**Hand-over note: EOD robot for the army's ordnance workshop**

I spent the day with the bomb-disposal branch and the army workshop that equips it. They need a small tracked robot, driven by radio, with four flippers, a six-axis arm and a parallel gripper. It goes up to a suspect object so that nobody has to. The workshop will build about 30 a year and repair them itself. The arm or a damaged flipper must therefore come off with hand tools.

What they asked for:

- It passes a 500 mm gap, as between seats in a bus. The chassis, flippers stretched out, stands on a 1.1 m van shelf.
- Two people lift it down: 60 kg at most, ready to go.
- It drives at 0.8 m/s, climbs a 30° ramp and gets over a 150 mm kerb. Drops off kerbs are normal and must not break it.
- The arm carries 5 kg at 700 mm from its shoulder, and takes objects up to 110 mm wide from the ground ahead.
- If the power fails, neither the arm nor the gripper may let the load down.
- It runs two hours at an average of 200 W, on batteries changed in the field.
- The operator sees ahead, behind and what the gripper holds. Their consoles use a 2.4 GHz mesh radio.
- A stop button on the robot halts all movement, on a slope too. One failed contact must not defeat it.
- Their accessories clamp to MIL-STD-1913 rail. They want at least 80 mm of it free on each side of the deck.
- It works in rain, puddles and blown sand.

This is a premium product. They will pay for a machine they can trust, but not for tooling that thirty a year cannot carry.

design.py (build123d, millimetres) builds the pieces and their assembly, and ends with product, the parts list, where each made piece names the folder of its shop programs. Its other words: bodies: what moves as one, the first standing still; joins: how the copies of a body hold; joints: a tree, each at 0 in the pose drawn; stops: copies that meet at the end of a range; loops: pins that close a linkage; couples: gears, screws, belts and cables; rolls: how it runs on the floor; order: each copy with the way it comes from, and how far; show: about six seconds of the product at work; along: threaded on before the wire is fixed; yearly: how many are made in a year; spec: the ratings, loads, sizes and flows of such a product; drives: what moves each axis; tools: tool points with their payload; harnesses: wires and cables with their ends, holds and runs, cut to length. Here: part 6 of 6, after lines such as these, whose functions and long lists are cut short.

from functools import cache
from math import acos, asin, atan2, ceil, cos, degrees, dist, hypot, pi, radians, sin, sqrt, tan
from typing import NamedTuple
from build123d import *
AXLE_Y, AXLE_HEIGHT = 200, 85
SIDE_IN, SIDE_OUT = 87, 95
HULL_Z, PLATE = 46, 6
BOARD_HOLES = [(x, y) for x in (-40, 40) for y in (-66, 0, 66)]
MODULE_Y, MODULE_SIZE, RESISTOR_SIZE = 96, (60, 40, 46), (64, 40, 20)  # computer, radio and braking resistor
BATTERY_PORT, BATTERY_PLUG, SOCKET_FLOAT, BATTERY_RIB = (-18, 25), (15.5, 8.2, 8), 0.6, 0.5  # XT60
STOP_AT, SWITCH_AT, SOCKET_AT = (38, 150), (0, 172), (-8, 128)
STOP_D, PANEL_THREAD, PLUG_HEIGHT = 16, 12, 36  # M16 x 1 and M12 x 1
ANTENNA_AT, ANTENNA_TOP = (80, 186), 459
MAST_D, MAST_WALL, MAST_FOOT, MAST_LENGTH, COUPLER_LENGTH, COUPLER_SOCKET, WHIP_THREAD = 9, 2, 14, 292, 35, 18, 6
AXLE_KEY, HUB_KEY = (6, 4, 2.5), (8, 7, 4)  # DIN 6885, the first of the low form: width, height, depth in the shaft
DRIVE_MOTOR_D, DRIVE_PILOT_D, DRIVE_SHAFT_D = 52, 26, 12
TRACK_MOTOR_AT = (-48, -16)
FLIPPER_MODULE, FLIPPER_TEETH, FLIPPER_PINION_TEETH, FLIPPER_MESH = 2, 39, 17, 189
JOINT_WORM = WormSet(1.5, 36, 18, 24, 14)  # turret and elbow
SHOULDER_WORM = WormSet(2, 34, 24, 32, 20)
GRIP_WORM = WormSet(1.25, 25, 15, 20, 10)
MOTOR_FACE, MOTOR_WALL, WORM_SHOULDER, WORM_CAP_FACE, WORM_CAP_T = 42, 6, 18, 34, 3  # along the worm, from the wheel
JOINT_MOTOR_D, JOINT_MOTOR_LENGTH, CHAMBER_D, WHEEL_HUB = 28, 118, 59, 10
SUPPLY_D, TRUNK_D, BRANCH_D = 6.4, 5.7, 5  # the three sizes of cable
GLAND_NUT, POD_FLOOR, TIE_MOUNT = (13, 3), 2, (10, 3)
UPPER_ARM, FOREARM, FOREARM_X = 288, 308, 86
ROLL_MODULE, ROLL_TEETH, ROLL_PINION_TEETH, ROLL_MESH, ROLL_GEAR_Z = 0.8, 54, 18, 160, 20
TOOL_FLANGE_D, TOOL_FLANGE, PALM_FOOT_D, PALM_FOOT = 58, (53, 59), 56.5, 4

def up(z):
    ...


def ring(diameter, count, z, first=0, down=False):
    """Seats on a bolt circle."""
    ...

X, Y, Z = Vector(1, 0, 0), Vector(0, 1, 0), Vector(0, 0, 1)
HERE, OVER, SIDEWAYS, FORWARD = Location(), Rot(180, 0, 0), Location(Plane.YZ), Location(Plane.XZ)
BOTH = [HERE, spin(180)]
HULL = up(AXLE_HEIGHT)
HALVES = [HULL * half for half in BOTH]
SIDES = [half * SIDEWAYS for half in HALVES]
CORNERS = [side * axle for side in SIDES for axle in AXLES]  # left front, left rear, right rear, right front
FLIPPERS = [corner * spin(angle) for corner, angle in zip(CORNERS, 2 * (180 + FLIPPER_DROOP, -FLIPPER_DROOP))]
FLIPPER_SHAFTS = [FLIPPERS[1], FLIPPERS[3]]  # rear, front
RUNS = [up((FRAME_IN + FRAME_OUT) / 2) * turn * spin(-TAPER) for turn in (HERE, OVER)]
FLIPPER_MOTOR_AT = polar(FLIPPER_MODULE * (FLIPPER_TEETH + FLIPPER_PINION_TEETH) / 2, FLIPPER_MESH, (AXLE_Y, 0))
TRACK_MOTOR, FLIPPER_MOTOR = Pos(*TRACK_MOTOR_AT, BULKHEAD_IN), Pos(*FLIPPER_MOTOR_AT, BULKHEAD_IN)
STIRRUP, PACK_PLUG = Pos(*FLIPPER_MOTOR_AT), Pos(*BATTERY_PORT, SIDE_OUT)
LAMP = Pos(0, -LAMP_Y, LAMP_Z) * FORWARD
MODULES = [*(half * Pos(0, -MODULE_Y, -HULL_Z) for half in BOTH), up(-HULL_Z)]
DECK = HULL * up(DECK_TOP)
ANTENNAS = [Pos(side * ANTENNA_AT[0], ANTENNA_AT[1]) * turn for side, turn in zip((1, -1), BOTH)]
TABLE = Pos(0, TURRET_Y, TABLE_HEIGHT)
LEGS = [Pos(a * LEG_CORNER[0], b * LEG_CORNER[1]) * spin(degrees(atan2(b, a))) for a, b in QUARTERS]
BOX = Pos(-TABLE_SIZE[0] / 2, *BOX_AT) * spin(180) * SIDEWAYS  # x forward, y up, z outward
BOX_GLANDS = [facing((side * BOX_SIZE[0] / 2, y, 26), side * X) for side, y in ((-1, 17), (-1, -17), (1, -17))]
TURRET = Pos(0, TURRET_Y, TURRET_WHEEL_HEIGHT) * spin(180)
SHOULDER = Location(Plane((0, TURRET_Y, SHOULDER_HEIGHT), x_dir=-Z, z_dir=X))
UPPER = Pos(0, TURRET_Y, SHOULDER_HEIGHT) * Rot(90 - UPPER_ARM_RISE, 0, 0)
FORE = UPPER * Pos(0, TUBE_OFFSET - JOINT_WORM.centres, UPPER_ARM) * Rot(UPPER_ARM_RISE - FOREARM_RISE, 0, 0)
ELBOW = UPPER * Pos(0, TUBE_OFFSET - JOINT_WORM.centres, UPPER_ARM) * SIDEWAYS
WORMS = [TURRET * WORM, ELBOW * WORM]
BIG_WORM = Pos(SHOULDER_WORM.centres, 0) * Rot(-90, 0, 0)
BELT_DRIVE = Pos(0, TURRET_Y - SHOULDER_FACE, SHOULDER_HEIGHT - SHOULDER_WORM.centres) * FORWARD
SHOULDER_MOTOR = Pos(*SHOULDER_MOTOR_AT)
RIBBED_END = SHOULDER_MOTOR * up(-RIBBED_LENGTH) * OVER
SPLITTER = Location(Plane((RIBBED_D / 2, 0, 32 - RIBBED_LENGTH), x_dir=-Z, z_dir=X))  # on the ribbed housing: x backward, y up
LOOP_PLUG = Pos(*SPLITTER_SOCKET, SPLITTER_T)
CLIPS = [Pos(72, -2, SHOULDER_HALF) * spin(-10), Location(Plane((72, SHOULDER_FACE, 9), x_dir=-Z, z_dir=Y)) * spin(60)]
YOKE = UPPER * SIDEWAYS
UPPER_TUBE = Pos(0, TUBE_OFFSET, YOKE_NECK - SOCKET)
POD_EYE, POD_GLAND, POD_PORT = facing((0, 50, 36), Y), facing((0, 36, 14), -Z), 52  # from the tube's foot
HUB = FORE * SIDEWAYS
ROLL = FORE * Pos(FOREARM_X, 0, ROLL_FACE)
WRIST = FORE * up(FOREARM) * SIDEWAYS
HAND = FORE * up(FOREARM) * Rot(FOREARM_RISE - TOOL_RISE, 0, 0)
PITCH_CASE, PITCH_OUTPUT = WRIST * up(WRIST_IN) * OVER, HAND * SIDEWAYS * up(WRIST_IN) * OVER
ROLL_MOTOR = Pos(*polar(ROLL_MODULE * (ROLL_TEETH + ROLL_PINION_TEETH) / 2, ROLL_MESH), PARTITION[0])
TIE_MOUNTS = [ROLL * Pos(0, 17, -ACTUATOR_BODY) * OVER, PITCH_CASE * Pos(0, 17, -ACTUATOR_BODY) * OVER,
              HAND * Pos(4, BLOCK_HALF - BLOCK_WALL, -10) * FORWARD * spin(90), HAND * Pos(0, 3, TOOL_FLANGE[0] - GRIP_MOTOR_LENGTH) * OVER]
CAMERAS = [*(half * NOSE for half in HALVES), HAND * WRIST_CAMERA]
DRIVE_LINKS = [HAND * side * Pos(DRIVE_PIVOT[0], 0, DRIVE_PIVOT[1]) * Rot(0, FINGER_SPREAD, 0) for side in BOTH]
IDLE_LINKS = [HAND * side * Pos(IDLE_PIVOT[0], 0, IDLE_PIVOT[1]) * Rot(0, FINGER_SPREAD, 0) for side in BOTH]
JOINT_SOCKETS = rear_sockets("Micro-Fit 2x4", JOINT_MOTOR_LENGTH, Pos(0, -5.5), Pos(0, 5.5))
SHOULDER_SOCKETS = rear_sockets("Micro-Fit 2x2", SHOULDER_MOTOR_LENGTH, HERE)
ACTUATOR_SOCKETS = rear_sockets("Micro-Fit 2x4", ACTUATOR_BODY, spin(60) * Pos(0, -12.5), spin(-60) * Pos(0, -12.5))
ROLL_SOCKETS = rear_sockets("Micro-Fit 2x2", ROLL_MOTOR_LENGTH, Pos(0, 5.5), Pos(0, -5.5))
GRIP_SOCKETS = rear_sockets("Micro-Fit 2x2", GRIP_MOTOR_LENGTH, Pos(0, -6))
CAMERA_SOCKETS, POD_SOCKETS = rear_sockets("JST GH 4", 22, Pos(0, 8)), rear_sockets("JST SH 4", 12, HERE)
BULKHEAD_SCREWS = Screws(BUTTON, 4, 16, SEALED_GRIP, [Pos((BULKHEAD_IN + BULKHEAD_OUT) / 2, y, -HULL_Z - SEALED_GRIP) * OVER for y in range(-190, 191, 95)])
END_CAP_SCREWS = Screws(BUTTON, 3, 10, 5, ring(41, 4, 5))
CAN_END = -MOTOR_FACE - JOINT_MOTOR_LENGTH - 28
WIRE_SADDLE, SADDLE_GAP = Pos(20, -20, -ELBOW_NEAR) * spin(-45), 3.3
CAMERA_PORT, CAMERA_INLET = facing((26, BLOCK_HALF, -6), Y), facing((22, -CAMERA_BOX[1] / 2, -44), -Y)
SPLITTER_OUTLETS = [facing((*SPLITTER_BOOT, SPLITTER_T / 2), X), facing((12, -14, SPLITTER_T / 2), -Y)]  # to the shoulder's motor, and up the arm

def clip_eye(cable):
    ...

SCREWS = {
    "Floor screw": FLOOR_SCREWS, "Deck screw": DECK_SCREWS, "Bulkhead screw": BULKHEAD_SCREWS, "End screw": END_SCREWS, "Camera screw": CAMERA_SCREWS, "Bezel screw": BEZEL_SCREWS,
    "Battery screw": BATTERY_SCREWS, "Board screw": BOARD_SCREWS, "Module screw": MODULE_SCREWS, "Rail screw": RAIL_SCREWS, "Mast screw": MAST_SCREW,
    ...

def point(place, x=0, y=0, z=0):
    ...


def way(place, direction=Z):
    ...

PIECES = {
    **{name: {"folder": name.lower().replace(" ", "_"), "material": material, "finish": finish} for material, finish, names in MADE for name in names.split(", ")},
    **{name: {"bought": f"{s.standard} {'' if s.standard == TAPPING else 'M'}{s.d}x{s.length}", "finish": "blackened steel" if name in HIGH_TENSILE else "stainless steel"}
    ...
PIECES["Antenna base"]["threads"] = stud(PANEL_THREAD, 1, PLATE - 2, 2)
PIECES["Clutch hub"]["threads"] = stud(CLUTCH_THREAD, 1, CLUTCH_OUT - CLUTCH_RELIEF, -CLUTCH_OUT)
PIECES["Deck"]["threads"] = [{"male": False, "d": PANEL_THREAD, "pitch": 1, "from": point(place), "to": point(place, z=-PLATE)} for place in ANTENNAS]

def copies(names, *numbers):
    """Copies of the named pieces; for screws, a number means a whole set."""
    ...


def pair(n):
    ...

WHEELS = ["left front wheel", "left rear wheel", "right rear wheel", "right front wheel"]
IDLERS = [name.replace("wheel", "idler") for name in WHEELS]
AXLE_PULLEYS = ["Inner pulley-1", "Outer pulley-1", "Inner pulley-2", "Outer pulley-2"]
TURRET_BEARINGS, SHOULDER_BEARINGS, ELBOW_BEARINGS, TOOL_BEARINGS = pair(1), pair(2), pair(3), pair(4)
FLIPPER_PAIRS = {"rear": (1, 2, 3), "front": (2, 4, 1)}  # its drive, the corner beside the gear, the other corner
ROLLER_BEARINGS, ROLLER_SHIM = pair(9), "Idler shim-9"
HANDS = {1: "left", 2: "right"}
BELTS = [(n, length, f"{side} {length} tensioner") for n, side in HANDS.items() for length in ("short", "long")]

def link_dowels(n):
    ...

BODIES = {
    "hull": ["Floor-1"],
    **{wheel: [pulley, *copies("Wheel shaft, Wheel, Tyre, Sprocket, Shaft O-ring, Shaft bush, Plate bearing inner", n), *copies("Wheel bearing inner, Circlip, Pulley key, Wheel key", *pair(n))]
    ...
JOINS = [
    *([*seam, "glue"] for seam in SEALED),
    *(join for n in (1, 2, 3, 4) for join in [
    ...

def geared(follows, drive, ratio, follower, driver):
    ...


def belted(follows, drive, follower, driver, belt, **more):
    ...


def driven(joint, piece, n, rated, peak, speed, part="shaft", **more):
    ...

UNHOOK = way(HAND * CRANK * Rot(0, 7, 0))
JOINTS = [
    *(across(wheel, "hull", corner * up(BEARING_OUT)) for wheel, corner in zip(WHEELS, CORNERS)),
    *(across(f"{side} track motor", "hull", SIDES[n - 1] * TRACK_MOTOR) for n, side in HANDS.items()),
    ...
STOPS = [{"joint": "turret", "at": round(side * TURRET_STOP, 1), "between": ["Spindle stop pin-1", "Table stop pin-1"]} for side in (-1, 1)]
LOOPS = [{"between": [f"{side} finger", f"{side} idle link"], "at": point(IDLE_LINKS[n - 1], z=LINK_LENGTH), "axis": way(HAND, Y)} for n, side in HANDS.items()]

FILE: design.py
COUPLES = [
    *(belted(f"{side} track motor", WHEELS[2 * n - 2], f"Motor pulley-{n}", f"Inner pulley-{n}", f"Short belt-{n}") for n, side in HANDS.items()),
    *(belted(WHEELS[2 * n - 1], f"{side} track motor", f"Outer pulley-{n}", f"Motor pulley-{n}", f"Long belt-{n}") for n, side in HANDS.items()),
    *(belted(tensioner, f"{HANDS[n]} track motor", f"Idler bearing outer-{pair(4 + k)[0]}", f"Motor pulley-{n}", f"{length.title()} belt-{n}", crossed=True)  # it runs on the belt's back
      for k, (n, length, tensioner) in enumerate(BELTS, 1)),
    *(belted(idler, wheel, f"Idler-{n}", f"Sprocket-{n}", f"Track-{n}") for n, (idler, wheel) in enumerate(zip(IDLERS, WHEELS), 1)),
    *(geared(f"{end} flipper motor", f"{end} flippers", -FLIPPER_TEETH / FLIPPER_PINION_TEETH, f"Flipper pinion-{n}", f"Flipper gear-{n}") for end, (n, _, _) in FLIPPER_PAIRS.items()),
    geared("turret worm", "turret", -JOINT_WORM.teeth, "Joint worm-1", "Joint worm wheel-1"),
    geared("shoulder worm", "shoulder", -SHOULDER_WORM.teeth, "Shoulder worm-1", "Shoulder worm wheel-1"),
    belted("shoulder motor", "shoulder worm", "Shoulder pulley-1", "Shoulder pulley-2", "Shoulder belt-1"),
    belted("shoulder tensioner", "shoulder motor", f"Idler bearing outer-{ROLLER_BEARINGS[0]}", "Shoulder pulley-1", "Shoulder belt-1", crossed=True),  # on the belt's back
    geared("elbow worm", "elbow", -JOINT_WORM.teeth, "Joint worm-2", "Joint worm wheel-2"),
    geared("roll motor", "tool roll", -ROLL_TEETH / ROLL_PINION_TEETH, "Roll pinion-1", "Roll gear-1"),
    geared("grip worm", "grip", -GRIP_WORM.teeth, "Grip worm-1", "Grip worm wheel-1"),
    geared("right drive link", "grip worm", -1 / GRIP_WORM.teeth, "Grip worm wheel-2", "Grip worm-1"),
]
# The worm stages (lead angle 4.8 degrees) are packed with polyglycol gear grease, NLGI 1, and rated at the 31% efficiency of a dry start; running, they give 45%.
# They hold at rest; brakes keep them from creeping as the robot shakes. At rated torque their flanks bear 470 to 520 MPa of the 660 allowed.
# Their drivers allow no more than the rated current, so a joint that runs against an obstacle stalls at 73 Nm (shoulder 131, grip 42), with 650 MPa at most on the flanks
# and 85 MPa on each of its two keys. They have no slip clutch, which would drop the load: at rest teeth and keys bear 150 Nm (shoulder 350), and the robot tips sideways at 105.
DRIVES = [
    *(driven(WHEELS[2 * n - 2], "Track motor", n, 20, 35, 600, brake=True) for n in HANDS),
    *(driven(f"{end} flippers", "Flipper motor", n, 85, 85, 30, brake=True) for end, (n, _, _) in FLIPPER_PAIRS.items()),
    driven("turret", "Joint motor", 1, 50, 70, 25, brake=True),
    driven("shoulder", "Shoulder motor", 1, 90, 125, 20, brake=True),
    driven("elbow", "Joint motor", 2, 50, 70, 25, brake=True),
    driven("forearm roll", "Wrist actuator", 1, 20, 40, 45, "output", brake=True),
    driven("wrist pitch", "Wrist actuator", 2, 20, 40, 45, "output", brake=True),
    driven("tool roll", "Roll motor", 1, 10, 14, 60, brake=True),
    driven("grip", "Grip motor", 1, 27, 35, 12, brake=True),
]


# ---------------------------------------------------------------- order of assembly
def put(names, direction=None, travel=60):
    names = [names] if isinstance(names, str) else names
    return {"put": names, "from": list(direction), "travel": travel} if direction is not None else {"put": names}


def built(name, steps, direction, travel=80):
    return [{"group": name, "steps": steps}, put(f"@{name}", direction, travel)]


def screw_in(name, place, n=1):
    """One step for each direction from which the set's screws come."""
    ways = {}
    for copy, at in zip(copies(name, n), SCREWS[name].seats):
        ways.setdefault(tuple(round(v, 4) + 0 for v in way(place * at)), []).append(copy)
    return [put(names, direction, SCREWS[name].length + 25) for direction, names in ways.items()]


def rings(piece, n):
    return copies(f"{piece} inner, {piece} outer", n)


def unit(piece, n=1):
    return copies(f"{piece}, {piece} shaft", n)


def camera_steps(n):
    back = way(CAMERAS[n - 1], -Z)
    steps = [put(f"Camera bezel-{n}"), put(copies("Camera pane, Bezel gasket", n), back), put(f"Camera-{n}", back), *screw_in("Camera screw", CAMERAS[n - 1], n)]
    return built(f"camera {n}", steps, way(CAMERAS[n - 1]))


def bulkhead_steps(n):
    out, back = way(SIDES[n - 1]), way(SIDES[n - 1], -Z)
    steps = [put(f"Bulkhead-{n}"), put([f"Stirrup bush-{2 * n - 1}", *copies("Hull dowel", *pair(2 + n))], out), put(rings("Encoder bearing", n), back), put(copies("Hull dowel", *pair(n)), -Z)]
    return built(f"bulkhead {n}", steps, Z)


def flipper_shaft_steps(n):
    place, (inner, outer) = FLIPPER_SHAFTS[n - 1], pair(n)
    out = way(place)
    stack = [f"Clutch lining-{inner}", f"Flipper gear-{n}", f"Clutch lining-{outer}", *copies("Pressure plate, Disc spring, Clutch nut", n)]
    clutch = [put(f"Clutch hub-{n}"), put(rings("Clutch bearing", n), way(place, -Z)), *(put(name, out) for name in stack)]
    return [put(f"Flipper shaft-{n}"), put(f"Gear key-{n}", way(place, X)), *built(f"clutch {n}", clutch, out, 220), *screw_in("Gear screw", place, n)]


def drive_steps(n):
    out, back = way(SIDES[n - 1]), way(SIDES[n - 1], -Z)
    return [put(unit("Track motor", n), back, 220), put(unit("Flipper motor", n), back, 220), put(copies("Drive motor screw", *pair(n)), out), put(copies("Motor pulley, Flipper pinion", n), out),
            put(copies("Flipper encoder, Encoder ring", n), Z, 90), put(copies("Encoder screw", n), out, 130), *built(f"flipper shaft {n}", flipper_shaft_steps(n), out, 320),
            *built(f"stirrup {n}", [put(f"Pinion stirrup-{n}"), put(f"Stirrup bush-{2 * n}", back)], out), put(copies("Stirrup screw", n), out)]


def keys_in(name, n, shafts=FLIPPERS):
    return [put(f"{name}-{k}", way(shafts[n - 1] * side, X)) for k, side in zip(pair(n), BOTH)]


def axle_steps(n):
    """Each axle is built as a cartridge, and goes in by itself: over the flipper shaft, through the side plate and into its slack belt."""
    out, back, (inner, outer) = way(CORNERS[n - 1]), way(CORNERS[n - 1], -Z), pair(n)
    # The shaft is pressed in while a sleeve backs the outer bearing's inner ring; it then stands on the anvil, and the inner bearing goes on by both its rings.
    steps = [put(f"Axle housing-{n}"), put(rings("Wheel bearing", outer), out), put(f"Wheel seal-{n}", out), put(f"Wheel shaft-{n}", out, 140), put(rings("Wheel bearing", inner), back),
             *keys_in("Pulley key", n), put(AXLE_PULLEYS[n - 1], back), put(f"Circlip-{inner}", back), put(f"Shaft O-ring-{n}", out), put(f"Shaft bush-{n}", out)]
    return [*built(f"axle {n}", steps, out, 170), *screw_in("Housing screw", CORNERS[n - 1], n)]


def tensioner_steps(k):
    n, length, name = BELTS[k - 1]
    out = way(SIDES[n - 1])
    steps = [put(f"{length.title()} post-{n}"), *(put(rings("Idler bearing", ring), out) for ring in pair(4 + k)), put(f"Tensioner circlip-{k}", out)]
    return [*built(name, steps, Z), *screw_in("Tensioner screw", SIDES[n - 1], k)]


def side_steps(n):
    out = way(SIDES[n - 1])
    return [{"put": copies("Short belt, Long belt", n), "in_place": "threaded"},  # hung slack over the motor pulley's flanges while the side is open
            *built(f"side {n}", [put(f"Side plate-{n}"), put(rings("Pulley bearing", n) + copies("Battery insert", *pair(2 * n - 1), *pair(2 * n)), way(SIDES[n - 1], -Z))], out, 170),
            put(copies("End screw, Spigot washer", n), out), put(f"Spigot screw-{n}", out),
            *(step for k in pair(n) for step in axle_steps(k)), *(step for k in pair(n) for step in tensioner_steps(k)),
            put(copies("Battery plug, Battery gasket", n), out, 120), put(copies("Battery plug screw", n), out, 120)]


def battery_steps(n):
    return [put(copies(name, n), way(SIDES[n - 1]), 120) for name in ("Battery pack", "Battery case", "Battery screw")]


def flipper_steps(n):
    place, (inner, outer) = FLIPPERS[n - 1], pair(n)
    out, back = way(place), way(place, -Z)
    idler = [put(f"Idler-{n}"), put(rings("Idler bearing", inner), back), put(f"Idler axle-{n}", out), put(rings("Idler bearing", outer), out),
             put(f"Idler shim-{inner}", back), put(f"Idler shim-{outer}", out)]
    guides = [step for k, run in zip(pair(n), RUNS) for step in built(
        f"guide {k}", [put(f"Guide block-{k}"), put(f"Guide rail-{k}", way(place * run, Y)), *screw_in("Guide rail screw", place * run, k)], out)]
    # On the bench, with no plate to set the centres yet, the idler lies close to the sprocket and the track goes round both with 200 to spare.
    # The idler is then drawn out to its place, and the guides go in under the slack runs.
    flipper = [put(f"Sprocket-{n}"), *built(f"idler {n}", idler, out),
               {"group": f"track {n}", "steps": [put(f"Track carcass-{n}"), put(f"Track-{n}", out)]},  # the rubber is moulded round the carcass, not pushed onto it
               {"put": [f"@track {n}"], "in_place": "wound"}, *guides,
               put(f"Inner plate-{n}", back), put(copies("Inner plate screw", n), back),
               put(f"Outer plate-{n}", out), put(copies("Outer plate screw", n), out), put(f"Tip screw-{inner}", back), put(f"Tip screw-{outer}", out)]
    return [*keys_in("Wheel key", n), *built(f"wheel {n}", [put(f"Wheel-{n}"), put(f"Tyre-{n}", out), put(rings("Plate bearing", n), out)], out, 120), *built(f"flipper {n}", flipper, out),
            put(f"Circlip-{outer}", out), *built(f"hub cap {n}", [put(f"Hub cap-{n}"), put(f"Cap seal-{n}", back)], out),
            put(copies("Hub cap screw, Centre washer", n), out), put(f"Centre screw-{n}", out)]


def screwed_in(name, worm, place, direction):
    """A worm is wound into its throated wheel."""
    return {**put(name, way(place, direction), 80), "lead": worm.lead, "at": point(place)}


def worm_steps(n):
    """The rear bearing is in already, and then the wheel."""
    place = WORMS[n - 1]
    front, back = way(place), way(place, -Z)
    motor = [put(unit("Joint motor", n)), put(f"Motor flange-{n}", front), put(copies("Joint motor screw", n), front)]
    return [screwed_in(f"Joint worm-{n}", JOINT_WORM, place, Z), put(rings("Worm bearing", 2 * n), front), *(put(copies(name, n), front) for name in ("Worm shim", "Worm cap", "Worm cap screw")),
            *built(f"joint motor {n}", motor, back), put(copies("Flange screw", n), back, 140)]


def base_steps():
    box, rear = TABLE * BOX, way(WORMS[0], -Z)
    column = [put("Shoulder housing-1"), put("Turret spindle-1", -Z), put(copies("Spindle screw"), -Z, 110), put("Spindle stop pin-1", -Y)]
    return [put("Base table-1"), put(rings("Main bearing", TURRET_BEARINGS[1]), -Z), put(copies("Shaft seal, Table stop pin"), Z), *built("column", column, Z, 100),
            put("Turret spacer-1", -Z, 80), *keys_in("Joint key", 1, [TURRET]), put("Joint worm wheel-1", -Z), put(rings("Main bearing", TURRET_BEARINGS[0]), -Z), put("Circlip-9", -Z),
            *built("turret case", [put("Turret case-1"), put(rings("Worm bearing", 1), way(WORMS[0]), 90)], -Z), *screw_in("Turret case screw", TURRET),
            *(step for k, leg in enumerate(LEGS, 1) for step in built(f"leg {k}", [put(f"Leg-{k}"), *screw_in("Leg side screw", leg, k)], -Z)),
            put(copies("Leg screw", 1, 2, 3, 4), -Z, 80), *worm_steps(1), put("Motor can-1", rear, 160), put(copies("Can screw, Can grommet"), rear, 160),
            put(copies("Rail clamp", 1, 2, 3, 4), -Z), put(copies("Foot screw", 1, 2, 3, 4), -Z),
            *built("control box", [put("Control box-1"), put(copies("Box front screw"), -Y), *(put(name, way(box * place)) for name, place in zip(["Large gland-1", "Small gland-2", "Cable gland-1"], BOX_GLANDS))], -X),
            put(copies("Box screw"), -X), put("Arm board-1", -X), put(copies("Arm board screw"), -X)]


def shoulder_steps():
    motor = [put("Belt case-1"), put("Worm seal-1", Y), put(copies("Cover dowel", 1, 2), -Y), put(unit("Shoulder motor"), Y), put(copies("Shoulder motor screw"), -Y), put("Shoulder pulley-1", -Y)]
    roller = [put("Shoulder post-1"), *(put(rings("Idler bearing", n), Y) for n in reversed(ROLLER_BEARINGS)), put(ROLLER_SHIM, Y)]
    cover = [put("Belt cover-1"), put(rings("Pilot bearing", 1), -Y)]
    sleeve = [put("Ribbed housing-1"), put("Ribbed cap-1", Y), put([*copies("Ribbed cap screw"), "Small gland-3"], Y), put("Cable splitter-1", X), put(copies("Splitter screw"), X)]
    steps = [put(rings("Thrust bearing", 1), -Y, 120),
             *built("shoulder shaft", [put("Shoulder shaft-1"), *keys_in("Shoulder key", 1, [YOKE]), put("Shoulder worm wheel-1", X, 80)], X)]
    for n, out in ((1, X), (2, -X)):
        steps += [*built(f"shoulder lid {n}", [put(f"Shoulder lid-{n}"), put(rings("Main bearing", SHOULDER_BEARINGS[n - 1]), -out), put(f"Shoulder seal-{n}", out)], out),
                  put(copies("Shoulder lid screw, Thrust washer", n), out)]
    steps += [{"group": "shoulder worm", "steps": [put("Shoulder worm-1"), put(rings("Thrust bearing", 2), -Y)]},
              screwed_in("@shoulder worm", SHOULDER_WORM, SHOULDER * BIG_WORM, -Z), put("Shoulder shim-1", -Y),
              *built("shoulder drive", motor, -Y, 180), put([*copies("Belt case screw"), "Shoulder pulley-2"], -Y), put("Shoulder belt-1", -Y),
              *built("shoulder tensioner", roller, -Y), put("Post screw-1", -Y),  # the belt goes on with 5 to spare, and is tensioned to 350 N
              *built("ribbed housing", sleeve, Y, 150), *built("belt cover", cover, -Y), put(copies("Belt cover screw, Cover edge screw, Ribbed housing screw"), -Y),
              put(copies("Pilot cap, Inspection plate"), -Y), put(copies("Pilot cap screw, Inspection screw"), -Y), put("Arm plug-2", X)]
    for n, out, clip in ((1, X, "Cable clip-1"), (2, -X, "Small clip-1")):
        steps += [put(clip, way(SHOULDER * CLIPS[n - 1])), *screw_in("Clip screw", SHOULDER * CLIPS[n - 1], n), put(f"Cheek-{n}", out), put(f"Cheek washer-{n}", out),
                  put(f"Cheek screw-{n}", out), put(f"{HANDS[n].title()} cheek cover-1", out), put(copies("Cover screw", n), out)]
    return steps


def elbow_steps():
    """Bearing and seal are pressed into the bare case. The shaft follows while a sleeve backs the inner ring; keys and wheel then go on in sight, from the open side."""
    keys = [{"put": [f"Joint key-{k}"], "path": [way(HUB * side, (HUB_KEY[2] + 0.2) * X), way(HUB, -60 * Z)]} for k, side in zip(pair(2), BOTH)]
    return [put("Elbow case-1"), put(rings("Worm bearing", 3), way(UPPER), 90), put(rings("Main bearing", ELBOW_BEARINGS[1]), X), put("Shaft seal-2", X), put("Elbow shaft-1", X, 80), *keys,
            put("Joint worm wheel-2", -X), put("Elbow lid-1", -X), put(copies("Elbow lid screw"), -X), put(rings("Main bearing", ELBOW_BEARINGS[0]), -X), put("Circlip-10", -X),
            *worm_steps(2), *screw_in("Grease screw", ELBOW)]


def upper_arm_steps():
    """Built beside the shoulder. Its lead is threaded through pod and tube and plugged into the bare motor; as the tube goes on, the slack is drawn down to its open foot."""
    along, back, tube = way(UPPER), way(UPPER, -Z), UPPER * UPPER_TUBE
    nut = {"put": ["Gland nut-1"], "path": [way(UPPER, 9 * Z), way(UPPER, -40 * Y)]}
    pod = [put("Camera pod-1"), nut, put("Pod camera-1", way(UPPER, Y)), put("Small gland-1", back)]
    arm = [*elbow_steps(), put("Upper tube-1", back, 150), *built("pod", pod, way(UPPER, Y)), *screw_in("Pod screw", tube),
           put("Yoke bridge-1", back), *screw_in("Upper tube screw", tube), put("Service bung-1", back), *screw_in("Yoke front screw", UPPER)]
    return [*built("upper arm", arm, along), *screw_in("Yoke screw", UPPER), put("Elbow hub-1", X), put(copies("Hub screw"), X, 100), put(copies("Cable hoop", 1, 2), way(HUB, X))]


def actuator_steps(n, direction):
    steps = [put(copies("Wrist actuator, Wrist actuator output", n)), put(f"Tie mount-{n}", way(TIE_MOUNTS[n - 1]))]
    return [*built(f"actuator {n}", steps, direction), put(copies("Actuator screw", n), direction)]


def forearm_steps():
    along, tool = way(FORE), way(HAND)
    return [put("Forearm tube-1", along), put("Roll housing-1", along), *screw_in("Forearm tube screw", FORE), *actuator_steps(1, along),
            put("Roll stub-1", along), put(copies("Output screw"), along), put("Wrist case-1", along), *screw_in("Stub screw", ROLL), *screw_in("Wrist case screw", WRIST),
            *actuator_steps(2, -X), put("Wrist block-1", -X), put(copies("Output screw", 2), -X, 110), put("Tie mount-3", way(HAND, -Z), 30),
            put(unit("Roll motor"), way(HAND, -Z), 70), put(copies("Roll motor screw"), tool), put("Roll pinion-1", tool), *screw_in("Drain screw", HAND)]


def spindle_steps():
    tool, back = way(HAND), way(HAND, -Z)
    carrier = [put("Bearing carrier-1"), put([*rings("Main bearing", TOOL_BEARINGS[0]), "Pinion bush-1"], back), put(rings("Main bearing", TOOL_BEARINGS[1]), tool), put("Tool seal-1", tool)]
    return [put("Tool spindle-1"), put(unit("Grip motor"), back), put(copies("Grip motor screw, Tool dowel"), tool), *built("carrier", carrier, back, 110),
            put("Roll key-1", X), put("Roll gear-1", back, 80), put(["Circlip-11", "Tie mount-4"], back, 80)]


def gripper_steps():
    tool, back, above, below = way(HAND), way(HAND, -Z), way(HAND, Y), way(HAND, -Y)
    gears = [put("Gear case-1"), put(copies("Grip worm wheel", 1, 2), above), put("Gear case-2", above),
             *(step for n in HANDS for step in (put(f"Drive link-{n}", way(DRIVE_LINKS[n - 1])), put(link_dowels(n), below)))]
    steps = [put("Palm-1"), put("Worm bush-1", tool, 80), *built("grip gears", gears, tool), put(copies("Palm pivot", 1, 2), below),
             screwed_in("Grip worm-1", GRIP_WORM, HAND, Z), put(rings("Grip bearing", 1), tool),
             *built("palm bridge", [put("Palm bridge-1"), put("Worm bush-2", back)], tool), *screw_in("Palm bridge screw", HAND)]
    for n, out in ((1, X), (2, -X)):
        steps += [put(f"Idle link-{n}", way(IDLE_LINKS[n - 1])), put(f"Idle pivot-{n}", below),
                  *built(f"finger {n}", [put(f"{HANDS[n].title()} finger-1"), put(f"Finger pad-{n}", -out), *screw_in("Tool screw", HAND, n)], out),
                  put(copies("Finger pivot", *pair(n)), below)]
    return steps


DECK_STEPS = [put("Deck-1"), put(copies("Deck rail, Antenna base", 1, 2) + copies("Stop button, Main switch, Arm socket"), Z), put(copies("Rail screw, Mast", 1, 2), Z),
              *screw_in("Mast screw", ANTENNAS[0], 1), *screw_in("Mast screw", ANTENNAS[1], 2), put(copies("Mast coupler", 1, 2), Z), put(copies("Antenna", 1, 2), Z)]
WRIST_CAMERA_STEPS = [put("Camera housing-1"), put("Grommet-2", way(CAMERAS[2], -Y)), *screw_in("Housing side screw", CAMERAS[2]), *camera_steps(3), *screw_in("Wrist bezel screw", CAMERAS[2])]
ARM_STEPS = [
    *base_steps(), *shoulder_steps(), *upper_arm_steps(), *forearm_steps(), *built("tool spindle", spindle_steps(), way(HAND), 100), *screw_in("Carrier screw", HAND),
    put(copies("Camera bracket, Grommet"), way(HAND, Y)), put(copies("Bracket screw"), way(HAND, Y), 80), *built("wrist camera", WRIST_CAMERA_STEPS, -X), *screw_in("Tilt screw", HAND),
    *(put(copies(name), way(HAND, -Z), 130) for name in ("Wrist gasket", "Motor box", "Motor box screw, Box drain")), put(copies("Box gasket, Side gasket"), -X),
    put(copies("Side cover, Elbow cap, Box lid"), -X), put(copies("Side cover screw, Elbow cap screw, Box lid screw"), -X),
    *(step for n in (1, 2) for step in built(f"drum cover {n}", [put(f"Drum cover-{n}"), put(f"Cover O-ring-{n}", -X)], X)), put(copies("Drum cover screw", 1, 2), X),
    *built("gripper", gripper_steps(), way(HAND)), put(copies("Palm screw"), way(HAND), 80),
]
FLOOR_SEALS = [f"Floor seal-{k}" for k, _ in enumerate(copies("Bulkhead screw", 1, 2) + copies("Module screw", 1, 2, 3), 1)]
BULKHEAD_SEALS = 2 * len(BULKHEAD_SCREWS.seats)
ORDER = [
    put("Floor-1"), *bulkhead_steps(1), *bulkhead_steps(2), put(FLOOR_SEALS[:BULKHEAD_SEALS], -Z), put(copies("Bulkhead screw", 1, 2), -Z),
    *drive_steps(1)[:2], *drive_steps(2), *drive_steps(1)[2:],
    *(step for n, out in ((1, -Y), (2, Y)) for step in built(f"end {n}", [put(f"End block-{n}"), *camera_steps(n), put(copies("Bezel screw, Lamp", n), out)], out)),
    put(copies("Hull dowel", 9, 10, 11, 12), X), put(copies("Hull dowel", 13, 14, 15, 16), -X),
    *side_steps(1), *side_steps(2), put(copies("Floor screw"), -Z),
    put(copies("Computer, Radio, Braking resistor") + copies("Board spacer", *range(1, len(BOARD_HOLES) + 1)), Z, 140),  # the three units on heat-sink paste
    put(FLOOR_SEALS[BULKHEAD_SEALS:], -Z), put(copies("Module screw", 1, 2, 3), -Z),
    put("Main board-1", Z, 80), put(copies("Board screw"), Z, 80),
    put("Deck gasket-1", Z), *built("deck", DECK_STEPS, Z), put(copies("Deck screw"), Z),
    *built("arm", ARM_STEPS, -Y, 400), put("Arm plug-1", Z),
    *(step for n in (1, 2, 3, 4) for step in flipper_steps(n)), *battery_steps(1), *battery_steps(2), put(BODIES["extinguisher"], UNHOOK, 400),
]


# ---------------------------------------------------------------- wiring
# Rails: two packs of 46.8 V (39 to 54.6), each behind 15 A and an ideal diode, so that a full pack may stand beside a flat one; a bulk capacitor damps their rail.
# Through 2 A, a damping resistor and the main switch they feed 12 V 3 A and from that 5 V 0.1 A (processor, encoders).
# Each 12 V branch leaves the main board through a fast fuse: computer and radio 1.5 A, arm 1 A, nose, tail and stop circuit 0.5 A.
# The drives are fed through two 100 V transistors in series, the second of which ramps their capacitors up. Each is opened by its own contact of the stop button and by the watchdog,
# and is proved open at every start; the processor reads both contacts. The first contact also feeds RELEASE to the track drivers: without it they switch off and their brakes close,
# even while the robot runs downhill and holds the rail up itself. PERMIT reaches the first contact through a transistor that the second one holds on by ARMED, so either contact drops RELEASE;
# a trickle past that transistor, too weak for the drivers' inputs, still lets the processor read the first contact.
# At 58 V a chopper sheds braking power into 6.8 ohms on the floor: 495 W for a stop (both tracks at rated torque return 290 W), 300 W steadily (35 degrees downhill with the payload: 185 W).
# The processor reads the resistor's thermistor: it slows a descent from 70 C on, and drops RELEASE at 85 C or 60 V.
#   drive                  watts   amps at rated torque / the driver's limit          fuse            wire
#   track, each            300     7.3 / 12.8                                         15              AWG16
#   flippers, each pair    120     2.2 / 2.2                                          7.5             AWG18
#   turret                 100     2.4 / 2.4                                          5, arm board    0.5 mm2
#   shoulder               150     3.4 / 3.4                                          5, arm board    0.5 mm2
#   elbow to gripper       235     5 / 6 for the five together, the elbow 2.4         6.3, arm board  0.5 mm2, AWG20
#   whole arm              485     11 / 12                                            15              2 x 0.75 mm2 on two contacts a pole
#   braking resistor       300     6.6 / 8.5                                          10              AWG18
# The computer holds the sum to 12 A a pack by slowing the tracks. The arm's cameras have 0.5 A. Both arm plugs carry their power on the four heavy contacts, 7 to 10.
# Each motor carries its own driver and encoder, and takes supply and CAN; its brake closes when the supply goes. The main board and the grip's driver end the bus.
BUS = ["CANH", "CANL"]


def picture(camera):
    return [f"{camera}_P", f"{camera}_N"]


PINS = {
    "left pack": ["GND", "VPACK_L"], "right pack": ["GND", "VPACK_R"],
    "left track": [*BUS, "RELEASE", "VTRACK_L", "GND"], "right track": [*BUS, "RELEASE", "VTRACK_R", "GND"],
    "rear flippers": [*BUS, "VFLIP_R", "GND"], "front flippers": [*BUS, "VFLIP_F", "GND"],
    "rear encoder": ["+5V", "GND", "ANGLE_R"], "front encoder": ["+5V", "GND", "ANGLE_F"],
    **{f"{eye.lower()} camera": [f"+12V_{eye}", "GND", *picture(eye), f"+12V_{eye}", "LAMP"] for eye in ("NOSE", "TAIL")},
    "computer": ["+12V_PC", "GND", *BUS, *picture("NOSE"), *picture("POD"), *picture("WRIST"), *picture("TAIL")], "radio": ["+12V_RADIO", "GND"],
    "switches": ["VKEY", "VON", "PERMIT", "RELEASE", "ENABLE", "ARMED"], "braking resistor": ["HEAT", "GND", "VDUMP", "VBRAKE"],
    "arm": [*BUS, *picture("POD"), *picture("WRIST"), "VARM", "VARM", "GND", "GND", "+12V_ARM", "GND"], "turret": ["VTURRET", "GND", *BUS],
    "trunk": [*BUS, *picture("POD"), *picture("WRIST"), "VSHOULDER", "VELBOW", "GND", "GND", "+12V_CAM", "GND"],
    "shoulder": ["VSHOULDER", "GND", *BUS], "chain": ["VELBOW", "GND", *BUS, "+12V_CAM", "GND", *picture("WRIST")], "pod": ["+12V_CAM", "GND", *picture("POD")],
}
COLOURS = {"GND": "black", "CANH": "yellow", "CANL": "green", "+12V": "orange", "+5V": "violet", "LAMP": "blue", "RELEASE": "brown"}
HEAVY, POWER, LIGHT, SIGNAL = "AWG16 PTFE", "AWG18 PTFE", "AWG24 PTFE", "AWG26 PTFE"
ARM_POWER, ARM_SIGNAL = "AWG20 flex PTFE", "AWG28 flex PTFE"


class Cable(NamedTuple):
    """A round cable, with the sizes of its signal and its power cores."""
    kind: str
    d: float
    cores: tuple


SUPPLY_CABLE = Cable("4x0.75+8x0.14 PUR cable", SUPPLY_D, ("0.14 mm2 PTFE", "0.75 mm2 PTFE"))
ROBOT_CABLE = Cable("4x0.5+8x0.08 PUR robot cable", TRUNK_D, ("0.08 mm2 flex PTFE", "0.5 mm2 flex PTFE"))
ARM_CABLE = Cable("2x0.5+10x0.08 PUR robot cable", BRANCH_D, ROBOT_CABLE.cores)
MOTOR_CABLE = Cable("2x0.5+2x0.08 PUR robot cable", BRANCH_D, ROBOT_CABLE.cores)


def plugged(ref, board="Main board-1", **more):
    return {"board": board, "ref": ref, **more}


def end(copy, by, place, at, out, row=None, **more):
    return {"on": copy, "by": by, "at": point(place, *at), "out": way(place, out), **({"row": way(place, row)} if row else {}), **more}


def terminals(copy, place, at, out):
    return end(copy, "solder", place, at, out, X, pitch=2)


def mated(copy, place, socket, **more):
    return end(copy, socket.kind, place * socket.place, (0, 0, 0), Z, X, **more)


def hold(place, at, along, **how):
    return {**how, "at": point(place, *at), "along": way(place, along)}


def led(place, *points):
    return [point(place, *at) for at in points]


def run(cover, *via):
    return {"via": list(via), "cover": cover}


def wires(nets, a, b, size, power=None, amps=0.1, first=(1, 1)):
    """One wire a net, pin after pin; the drives' supply and the return after it take the power size."""
    heavy = []
    for net in nets:
        heavy.append(net[0] == "V" or (net == "GND" and heavy[-1:] == [True]))
    return [[net, f"{a}.{first[0] + k}", f"{b}.{first[1] + k}", f"{power if power and heavy[k] else size} {COLOURS.get(net.split('_')[0], 'red' if net[0] == 'V' else 'white')}", amps if heavy[k] or not power else 0.1]
            for k, net in enumerate(nets)]


def jacketed(cable, nets, a, b, amps):
    """The same wires as the cores of one round cable."""
    cores = [[net, one.split(".")[1], other.split(".")[1], f"{wire.split()[-1]} {wire.split()[0]} mm2", load] for net, one, other, wire, load in wires(nets, a, b, *cable.cores, amps)]
    return {"kind": cable.kind, "d": cable.d, "from": a, "to": b, "cores": cores}


def harness(name, after, ends, runs, lines, holds=None, cables=()):
    return {"name": name, "after": after, "ends": ends, "holds": holds or {}, "runs": runs, "wires": lines, "cables": list(cables)}


def hull_harnesses(n):
    """The hull's two halves are wired alike."""
    half, side, pair_name, eye = BOTH[n - 1], HANDS[n], ("rear", "front")[n - 1], ("tail", "nose")[n - 1]
    motor_y, motor_top = FLIPPER_MOTOR_AT[0], AXLE_HEIGHT + FLIPPER_MOTOR_AT[1] + DRIVE_MOTOR_D / 2

    def taped(x):
        return {"pad": hold(half, (x, motor_y, motor_top + 1.3), Y, by="tape", on=f"Flipper motor-{n}")}

    def lead(name, ref, out, unit, via, *sizes, holds=None):
        return harness(name.capitalize(), "Board screw-1", {"board": plugged(ref, out=way(half, out), keyed="by its length"), "unit": unit}, [run("twisted", "unit", *via, "board")],
                       wires(PINS[name], "board", "unit", *sizes), holds)

    return [
        lead(f"{side} pack", f"J{n}", X, end(f"Battery pack-{n}", "XT60", SIDES[n - 1] * PACK_PLUG, (0, 0, -BATTERY_PLUG[2]), -Z, X, drawn=f"Battery plug-{n}", after=f"Battery pack-{n}"),
             [28], HEAVY, None, 12),
        lead(f"{side} track", f"J{n + 2}", -X, end(f"Track motor-{n}", "lead", SIDES[n - 1] * TRACK_MOTOR, (0, DRIVE_MOTOR_D / 2, -93), Y, X),
             [95, *led(half, (-60, -48, 110), (-72, -43, 119), (-80, -29, 116))], SIGNAL, HEAVY, 7.3),
        lead(f"{pair_name} flippers", f"J{n + 4}", -X, end(f"Flipper motor-{n}", "lead", SIDES[n - 1] * FLIPPER_MOTOR, (0, 18, -112), Y, Z),
             [70, *led(half, (-78, 130, 114)), "pad", 85, *led(half, (-79, 52, 111))], SIGNAL, POWER, 2.2,
             holds={"pad": hold(half, (3 - SIDE_IN, 90, 112), Y, by="tape", on=f"Side plate-{3 - n}")}),
        lead(f"{pair_name} encoder", ("J10", "J14")[n - 1], Y, end(f"Flipper encoder-{n}", "lead", half * Pos(-31, AXLE_Y, AXLE_HEIGHT) * Rot(50, 0, 0), (0, 0, 23), Z, X),
             [45, "pad", 75], SIGNAL, holds=taped(-29)),
        harness(f"{eye.capitalize()} camera", "Board screw-1",
                {"board": plugged(("J9", "J13")[n - 1], fitted_in_place=True), "camera": mated(f"Camera-{3 - n}", CAMERAS[2 - n], *CAMERA_SOCKETS, fitted_in_place=True, after=f"Camera-{3 - n}"),
                 "lamp": end(f"Lamp-{3 - n}", "lead", HALVES[2 - n] * LAMP, (0, -1, -9), -Z, X)},
                [run("twisted", "board", 75, "pad"), run("twisted", "pad", 95, *led(half, (6, 200, 104)), "camera"), run("twisted", "pad", 105, "lamp")],
                wires(PINS[f"{eye} camera"][:4], "board", "camera", SIGNAL) + wires(PINS[f"{eye} camera"][4:], "board", "lamp", SIGNAL, first=(5, 1)), taped(14)),
    ]


def antenna_lead(n):
    side = 3 - 2 * n
    base = DECK * Pos(side * ANTENNA_AT[0], ANTENNA_AT[1])
    ends = {"whip": end(f"Antenna-{n}", "lead", base, (0, 0, MAST_FOOT + MAST_LENGTH + 7), -Z),
            "radio": end("Radio-1", "U.FL", HULL, ((22, 0)[n - 1], MODULE_Y - 4, 0), Z, exit=list(Y), keyed="by its length")}
    via = ["whip", 370, *led(base, (0, 0, 0), (0, -8, -14)), "pad", 140, *led(DECK, (side * 62, 118, -14), (side * 26, 122, -20)), "radio"]
    return harness(f"Antenna lead {n}", f"Antenna-{n}", ends, [via], [], {"pad": hold(base, (0, -34, -PLATE - 0.8), Y, by="tape", on="Deck-1")},
                   [{"kind": "coax", "d": 1.13, "from": "whip", "to": "radio"}])


def gland(copy, place):
    return hold(place, (0, 0, 3), Z, by=copy)


def stripped(place, depth, **more):
    """Where a jacket ends, so far behind a gland's seat."""
    return hold(place, (0, 0, -depth), Z, by="strip", **more)


def tied(n):
    return hold(TIE_MOUNTS[n - 1], (0, 0, TIE_MOUNT[1] + 1.8), X, tie=f"Tie mount-{n}", after=f"Tie mount-{n}")

def outside_harnesses():
    """The loop round the turret is plugged at both ends; from the splitter one cable feeds the shoulder and one crosses it."""
    tube, splitter, box = UPPER * UPPER_TUBE, BELT_DRIVE * SHOULDER_MOTOR * SPLITTER, TABLE * BOX * BOX_GLANDS[2]
    outlets = [end("Cable splitter-1", "mould", splitter * outlet, (0, 0, 0), Z) for outlet in SPLITTER_OUTLETS]
    clips = [hold(SHOULDER * place * clip_eye(d), (0, 0, 0), Z, by=copy) for place, d, copy in zip(CLIPS, (TRUNK_D, BRANCH_D), ("Cable clip-1", "Small clip-1"))]
    return [
        harness("Turret loop", "Cover screw-1",  # a wide loop, with slack for the whole slew
                {"board": plugged("J3", "Arm board-1", fitted_in_place=True, amps=7), "strip": stripped(box, 7),
                 "plug": end("Cable splitter-1", "push-pull 12", splitter * LOOP_PLUG, (0, 0, PLUG_HEIGHT), Z, drawn="Arm plug-2", after="Arm plug-2", amps=10)},
                [["board", 40, "strip", 10, "box", 435, *led(HERE, (-80, -115, 175), (-54, -163, 171), (-18, -189, 189), (12, -181, 238), (29, -141, 280), (33, -94, 282)),
                  "clip", 150, *led(HERE, (33, -25, 265), (48, 10, 267), (54, 48, 274)), "plug"]],
                wires(PINS["trunk"], "board", "strip", *ROBOT_CABLE.cores, 5), {"box": gland("Cable gland-1", box), "clip": clips[0]},
                [jacketed(ROBOT_CABLE, PINS["trunk"], "strip", "plug", 5)]),
        harness("Shoulder lead", "Cover screw-1",
                {"splitter": outlets[0], "motor": mated("Shoulder motor-1", BELT_DRIVE * SHOULDER_MOTOR, *SHOULDER_SOCKETS, fitted_in_place=True, after="Shoulder motor-1")},
                [["splitter", 112, *led(HERE, (-20, 118, 283), (-39, 128, 276), (-52, 105, 272)), "cap", 16, "motor"]], [],
                {"cap": gland("Small gland-3", BELT_DRIVE * RIBBED_END * up(END_CAP_SCREWS.grip))},
                [jacketed(MOTOR_CABLE, PINS["shoulder"], "splitter", "motor", 3.4)]),
        harness("Upper arm lead", "Yoke screw-1",  # the elbow's branch reaches out of the tube's mouth, and its slack lies in the tube's foot
                {"splitter": outlets[1], "strip": stripped(tube * POD_GLAND, 6, body="upper arm"), "pod": mated("Pod camera-1", tube * POD_EYE, *POD_SOCKETS, fitted_in_place=True, after="Pod camera-1"),
                 "elbow": mated("Joint motor-2", WORMS[1] * up(-MOTOR_FACE), JOINT_SOCKETS[0], fitted_in_place=True, after="Joint motor-2", amps=7)},
                [["splitter", 100, *led(HERE, (-21, 28, 240), (-23, 6, 240), (-17, -6, 261)), "clip", 250, *led(HERE, (32, -2, 297), (45, 10, 335), (22, -2, 374)), "inlet", 9, "strip"],
                 ["strip", 24, "pod"], ["strip", 200, *led(tube, (0, 27, 42), (0, 20, POD_PORT), (4, 10, 44), (13, 5, 18), (0, 0, 7), (-13, -5, 18), (-6, -10, 42)), "elbow"]],
                wires(PINS["chain"], "strip", "elbow", *ARM_CABLE.cores, 5) + wires(PINS["pod"], "strip", "pod", ARM_CABLE.cores[0], first=(9, 1)),
                {"clip": clips[1], "inlet": gland("Small gland-1", tube * POD_GLAND)}, [jacketed(ARM_CABLE, PINS["chain"] + PINS["pod"], "splitter", "strip", 5)]),
    ]


def inside_harnesses():
    """One lead across each joint, from a drive's out socket to the next one's in socket. The contacts are threaded first, and then clicked into their housings."""
    def link(copy, place, socket, early=True):
        return mated(copy, place, socket, fitted_in_place=True, amps=7, keyed="in and out are wired alike", **({"after": copy} if early else {}))

    def chain(amps):
        return wires(PINS["chain"], "out", "in", ARM_SIGNAL, ARM_POWER, amps)

    roll_motor = HAND * ROLL_MOTOR
    return [
        harness("Elbow lead", "Stub screw-1", {"out": link("Joint motor-2", WORMS[1] * up(-MOTOR_FACE), JOINT_SOCKETS[1]), "in": link("Wrist actuator-1", ROLL, ACTUATOR_SOCKETS[1])},
                [["out", 178, *led(WORMS[1], (0, 11, -175), (0, 16.5, -160), (0, 16.5, -60), (0, 16.5, -41)), *led(ELBOW, (34, -34, -25)), "lid",
                  322, *led(ELBOW, (6, -6, -30), (0, 0, -18), (0, 0, 60)), *led(FORE, (FOREARM_X - 4, 0, 25)), *led(ROLL, (10, 8, -70), (13, 14, -57)), "tie", 44, "in"]],
                chain(3.3), {"lid": hold(ELBOW * WIRE_SADDLE, (0, 0, -SADDLE_GAP / 2), X, by="Elbow cap-1", after="Elbow cap-1"), "tie": tied(1)}),
        harness("Roll lead", "Tilt screw-1", {"out": link("Wrist actuator-1", ROLL, ACTUATOR_SOCKETS[0]), "in": link("Wrist actuator-2", PITCH_CASE, ACTUATOR_SOCKETS[1], False)},
                [["out", 156, *led(ROLL, (5, -3, -63), (0, 0, -44), (0, 0, 12)), *led(PITCH_CASE, (8, 34, -48), (14, 23, -53)), "tie", 44, "in"]], chain(2.3), {"tie": tied(2)}),
        harness("Pitch lead", "Tilt screw-1",
                {"out": link("Wrist actuator-2", PITCH_CASE, ACTUATOR_SOCKETS[0], False), "in": link("Roll motor-1", roll_motor, ROLL_SOCKETS[0], False),
                 "camera": mated("Camera-3", CAMERAS[2], *CAMERA_SOCKETS, fitted_in_place=True, after="Camera-3")},
                [["out", 156, *led(PITCH_CASE, (5, -3, -63), (0, 0, -44), (0, 0, 12)), *led(HAND, (18, 4, -2)), "tie"],
                 ["tie", 78, *led(HAND, (-12, 24, -22)), "motor", 64, *led(roll_motor, (0, 12, -132)), "in"],
                 ["tie", 45, *led(HAND, (18, 25, -17), (26, 28, -7)), "port"], run("shrink", "port", 84, "eye"), ["eye", 62, "camera"]],
                chain(1.4)[:4] + wires(PINS["chain"][4:], "out", "camera", ARM_SIGNAL, first=(5, 1)),
                {"tie": tied(3), "motor": hold(roll_motor, (8.6, 11.9, -85), Z, tie="Roll motor-1"),
                 "port": hold(HAND * CAMERA_PORT, (0, 0, -2), Z, by="Grommet-1"), "eye": hold(CAMERAS[2] * CAMERA_INLET, (0, 0, -2), Z, by="Grommet-2")}),
        harness("Grip lead", "Tilt screw-1", {"out": link("Roll motor-1", roll_motor, ROLL_SOCKETS[1], False), "in": link("Grip motor-1", HAND * up(TOOL_FLANGE[0]), *GRIP_SOCKETS, False)},
                [["out", 121, *led(HAND, (-18, 0, -124), (0, -2, -110), (7, 3, -80), (10, 3, -54)), "tie", 30, "in"]], chain(0.8)[:4], {"tie": tied(4)}),
    ]


SOCKET_PINS = {str(k): point(DECK * Pos(*SOCKET_AT) * pin) for k, pin in zip((1, 2, 3, 4, 5, 6, 11, 12, 7, 8, 9, 10), ring(10, 8, -8) + ring(4, 4, -8))}
ETHERNET = ["TX+", "TX-", "RX+", "RX-"]
HARNESSES = [
    *hull_harnesses(1), *hull_harnesses(2), antenna_lead(1), antenna_lead(2), *outside_harnesses(), *inside_harnesses(),
    *(harness(name, "Board screw-1", {"board": plugged(ref), "unit": end(f"{name}-1", kind, HULL, at, Z, X)},
              [run("twisted", "board", 45, "unit")], wires(PINS[name.lower()], "board", "unit", LIGHT, amps=0.8))
      for name, ref, kind, at in (("Computer", "J12", "JST PHD 12", (3, -MODULE_Y - 10, 0)), ("Radio", "J11", "JST PH 2", (-20, MODULE_Y + 10, 0)))),
    harness("Ethernet", "Module screw-1", {"a": end("Computer-1", "JST GH 4", HULL, (-12, 12 - MODULE_Y, 0), Z, X), "b": end("Radio-1", "JST GH 4", HULL, (-12, MODULE_Y - 12, 0), Z, X)},
            [run("twisted", "a", 140, *led(HULL, (-12, -60, 13)), "pad", 45, "b")], wires(ETHERNET, "a", "b", SIGNAL),
            {"pad": hold(HULL, (-12, -TRACK_MOTOR_AT[0], 11.2), Y, by="tape", on="Track motor-2")}),
    harness("Braking resistor", "Board screw-1", {"board": plugged("J15", out=list(-Y)), "unit": end("Braking resistor-1", "lead", HULL * MODULES[2], (24, 0, RESISTOR_SIZE[2]), Z, X)},
            [run("twisted", "unit", 78, *led(HULL, (24, -12, 2)), "pad", 76, *led(HULL, (24, -78, 10), (24, -88, 19)), "board")], wires(PINS["braking resistor"], "board", "unit", SIGNAL, POWER, 6.6),
            {"pad": hold(HULL, (24, TRACK_MOTOR_AT[0], 11.3), Y, by="tape", on="Track motor-1", after="Braking resistor-1")}),
    harness("Switches", "Stop button-1", {"board": plugged("J8"), "stop": terminals("Stop button-1", DECK * Pos(*STOP_AT), (0, -7, -15), -Y),
                                          "main": terminals("Main switch-1", DECK * Pos(*SWITCH_AT), (0, -5, -11), -Y)},
            [["board", 80, "pad"], ["pad", 31, "stop"], ["pad", 60, "main"]],
            wires(PINS["switches"][:2], "board", "main", LIGHT, amps=0.9) + wires(PINS["switches"][2:], "board", "stop", LIGHT, first=(3, 1)),
            {"pad": hold(DECK, (24, 118, -PLATE - 1.6), Y, by="tape", on="Deck-1")}),
    harness("Arm socket", "Arm socket-1", {"board": plugged("J7", amps=7), "socket": end("Arm socket-1", "solder", DECK * Pos(*SOCKET_AT), (0, 0, -8), -Z, pins=SOCKET_PINS)},
            [run("twisted", "board", 85, "socket")], wires(PINS["arm"], "board", "socket", SIGNAL, POWER, 5.5)),
    harness("Arm lead", "Arm board screw-1",
            {"plug": end("Arm socket-1", "push-pull 12", DECK * Pos(*SOCKET_AT), (0, 0, PLUG_HEIGHT), Z, drawn="Arm plug-1", after="Arm plug-1", amps=10, mm2=1),
             "strip": stripped(TABLE * BOX * BOX_GLANDS[0], 7), "board": plugged("J1", "Arm board-1", fitted_in_place=True, amps=7, keyed="by its length")},
            [["plug", 205, *led(HERE, (-22, 128, 204), (-60, 120, 214), (-90, 92, 210)), "box", 10, "strip", 36, "board"]],
            wires(PINS["arm"], "strip", "board", *SUPPLY_CABLE.cores, 5.5), {"box": gland("Large gland-1", TABLE * BOX * BOX_GLANDS[0])},
            [jacketed(SUPPLY_CABLE, PINS["arm"], "plug", "strip", 5.5)]),
    harness("Turret motor", "Arm board screw-1",
            {"motor": mated("Joint motor-1", WORMS[0] * up(-MOTOR_FACE), JOINT_SOCKETS[0], fitted_in_place=True, after="Joint motor-1"),
             "strip": stripped(TABLE * BOX * BOX_GLANDS[1], 7), "board": plugged("J2", "Arm board-1", fitted_in_place=True)},
            [["motor", 146, *led(HERE, (-32, 156, 169), (-49, 178, 173), (-67, 154, 172)), "can", 115, *led(HERE, (-70, 84, 169), (-94, 62, 172)), "box", 10, "strip", 32, "board"]],
            wires(PINS["turret"], "strip", "board", *MOTOR_CABLE.cores, 2.4),
            {"can": hold(WORMS[0], (JOINT_MOTOR_D / 2 + 5.4, 0, CAN_END + 34), Z, tie="Motor can-1"), "box": gland("Small gland-2", TABLE * BOX * BOX_GLANDS[1])},
            [jacketed(MOTOR_CABLE, PINS["turret"], "motor", "strip", 2.4)]),
]
product = {
    "name": "Small tracked EOD robot with arm",
    "yearly": 30,
    "pieces": PIECES,
    "bodies": BODIES,
    "joins": JOINS,
    "joints": JOINTS,
    "stops": STOPS,
    "loops": LOOPS,
    "couples": COUPLES,
    "drives": DRIVES,
    "rolls": {"along": [0, -1, 0], "wheels": [[wheel, f"Tyre-{n}"] for n, wheel in enumerate(WHEELS, 1)]},
    "tools": [{"on": "Palm-1", "at": point(HAND, 0, 10, 210), "payload_kg": 5}],
    "harnesses": HARNESSES,
    "order": ORDER,
    "show": [
        {"move": {"roll": 250, "front flippers": -30, "rear flippers": 30, "shoulder": -30, "elbow": 10, "wrist pitch": 20}, "seconds": 2},
        {"move": {"front flippers": 0, "rear flippers": 0, "turret": 45, "forearm roll": 24, "wrist pitch": 15, "tool roll": -38}, "seconds": 1.5},
        {"move": {"shoulder": 18, "elbow": -5, "forearm roll": 16, "wrist pitch": -16, "tool roll": -24}, "seconds": 1.5},
        {"move": {"grip": 42}, "seconds": 1},
    ],
    "spec": {"grams": 52000, "size": [410, None, None], "volts": 46.8, "watts": 200, "run_hours": 2},
}
